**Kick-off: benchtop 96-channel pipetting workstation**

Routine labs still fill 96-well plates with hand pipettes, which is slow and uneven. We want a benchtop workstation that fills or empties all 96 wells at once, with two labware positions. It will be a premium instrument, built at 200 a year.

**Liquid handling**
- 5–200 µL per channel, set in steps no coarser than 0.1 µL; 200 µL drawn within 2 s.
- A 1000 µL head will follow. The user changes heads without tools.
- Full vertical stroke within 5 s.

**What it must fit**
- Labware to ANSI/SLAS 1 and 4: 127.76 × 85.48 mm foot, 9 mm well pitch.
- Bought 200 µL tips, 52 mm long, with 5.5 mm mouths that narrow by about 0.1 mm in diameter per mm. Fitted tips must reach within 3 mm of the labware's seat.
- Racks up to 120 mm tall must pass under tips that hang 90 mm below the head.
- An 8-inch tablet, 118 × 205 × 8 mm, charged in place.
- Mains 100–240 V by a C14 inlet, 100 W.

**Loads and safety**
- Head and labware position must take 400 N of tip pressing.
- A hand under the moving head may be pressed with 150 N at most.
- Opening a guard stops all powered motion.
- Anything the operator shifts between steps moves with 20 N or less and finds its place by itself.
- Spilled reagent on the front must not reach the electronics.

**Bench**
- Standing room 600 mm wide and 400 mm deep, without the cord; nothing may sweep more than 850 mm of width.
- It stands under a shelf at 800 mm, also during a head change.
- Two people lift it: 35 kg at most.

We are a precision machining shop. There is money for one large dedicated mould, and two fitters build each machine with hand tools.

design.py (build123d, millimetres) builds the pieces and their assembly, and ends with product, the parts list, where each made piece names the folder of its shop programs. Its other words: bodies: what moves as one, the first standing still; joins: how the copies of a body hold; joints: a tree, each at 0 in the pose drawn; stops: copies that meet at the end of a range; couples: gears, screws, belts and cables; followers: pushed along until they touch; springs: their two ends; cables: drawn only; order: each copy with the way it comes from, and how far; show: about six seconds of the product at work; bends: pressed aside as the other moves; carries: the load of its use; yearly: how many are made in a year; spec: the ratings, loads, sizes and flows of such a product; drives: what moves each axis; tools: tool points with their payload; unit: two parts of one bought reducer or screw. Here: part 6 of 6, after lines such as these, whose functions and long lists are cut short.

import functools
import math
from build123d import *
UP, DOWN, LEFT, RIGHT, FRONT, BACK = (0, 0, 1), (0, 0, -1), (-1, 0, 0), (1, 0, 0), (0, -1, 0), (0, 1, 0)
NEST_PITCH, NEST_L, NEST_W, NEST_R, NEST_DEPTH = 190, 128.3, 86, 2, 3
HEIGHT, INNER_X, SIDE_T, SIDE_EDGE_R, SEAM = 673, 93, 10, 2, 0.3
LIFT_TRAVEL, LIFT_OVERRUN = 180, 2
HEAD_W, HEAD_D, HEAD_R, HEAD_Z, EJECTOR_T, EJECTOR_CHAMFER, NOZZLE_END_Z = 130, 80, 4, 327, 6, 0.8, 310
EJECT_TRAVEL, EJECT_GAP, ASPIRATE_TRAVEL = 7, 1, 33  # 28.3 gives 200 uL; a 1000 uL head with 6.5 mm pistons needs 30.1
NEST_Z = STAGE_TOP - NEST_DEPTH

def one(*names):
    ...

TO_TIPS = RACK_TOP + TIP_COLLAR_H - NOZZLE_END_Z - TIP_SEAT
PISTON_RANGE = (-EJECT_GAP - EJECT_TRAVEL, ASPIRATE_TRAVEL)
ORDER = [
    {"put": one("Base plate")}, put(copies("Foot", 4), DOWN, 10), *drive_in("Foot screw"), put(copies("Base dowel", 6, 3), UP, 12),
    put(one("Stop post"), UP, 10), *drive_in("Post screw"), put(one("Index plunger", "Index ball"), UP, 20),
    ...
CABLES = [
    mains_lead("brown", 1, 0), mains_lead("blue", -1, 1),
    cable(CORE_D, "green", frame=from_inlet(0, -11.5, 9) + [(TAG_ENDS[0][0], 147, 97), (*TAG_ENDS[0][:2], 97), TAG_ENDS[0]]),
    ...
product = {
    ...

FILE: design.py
    # 0.6 N m at speed and 1.2 N m standing, through a 4 mm lead at 90%; the piston drive is held to what its belt bears.
    # Against pinched fingers: the head comes down with its own weight, 92 N, or 135 N with the blow at 50 mm/s. The touch sensor then shuts
    # a gate in the downward steps, and the lift backs off by 20. Only to seat tips is the gate opened: if the touch came at the height of
    # the chosen rack, in either nest, for 4 mm of the head's way, at 5 mm/s and while the user holds a key. The driver's limit of 0.22 N m
    # then leaves 400 N, of which the tips take 288
    "drives": [
        {"joint": "lift", "by": ["Motor flange-1", "Motor shaft-1"], "rated": 840, "peak": 1690, "speed": 50, "brake": True},
        {"joint": "piston drive", "by": ["Motor flange-2", "Motor shaft-2"], "rated": 800, "peak": 1200, "speed": 20},
    ],
    "tools": [{"on": "Cylinder block-1", "at": [0, 0, NOZZLE_END_Z], "payload_kg": 0.2}],
    "carries": [{"on": one("Stage"), "newtons": 10}],
    "cables": CABLES,
    "order": ORDER,
    "show": [
        {"move": {"lift": TO_TIPS}, "seconds": 1.1}, {"move": {"lift": -60}, "seconds": 0.6}, {"move": {"stage": -NEST_PITCH}, "seconds": 0.9},
        {"move": {"lift": -LIFT_TRAVEL + 5}, "seconds": 0.8}, {"move": {"piston drive": 28.3}, "seconds": 0.7}, {"move": {"piston drive": 0}, "seconds": 0.6},
        {"move": {"lift": -60}, "seconds": 0.7}, {"move": {"stage": 0}, "seconds": 0.8}, {"move": {"lift": TO_TIPS + EJECT_TRAVEL}, "seconds": 0.5},
        {"move": {"piston drive": PISTON_RANGE[0]}, "seconds": 0.4}, {"move": {"lift": 0, "piston drive": 0}, "seconds": 0.8},
    ],
    "spec": {
        "size": [543, 350, HEIGHT],
        "grams": 32000, "volts": 230, "watts": 100,
        "loads": [{"on": "Cylinder block-1", "newtons": 400, "way": list(UP), "at": [0, 0, HEAD_Z]}, {"on": "Stage-1", "newtons": 400, "way": list(DOWN), "at": [0, 0, NEST_Z]}],
    },
}
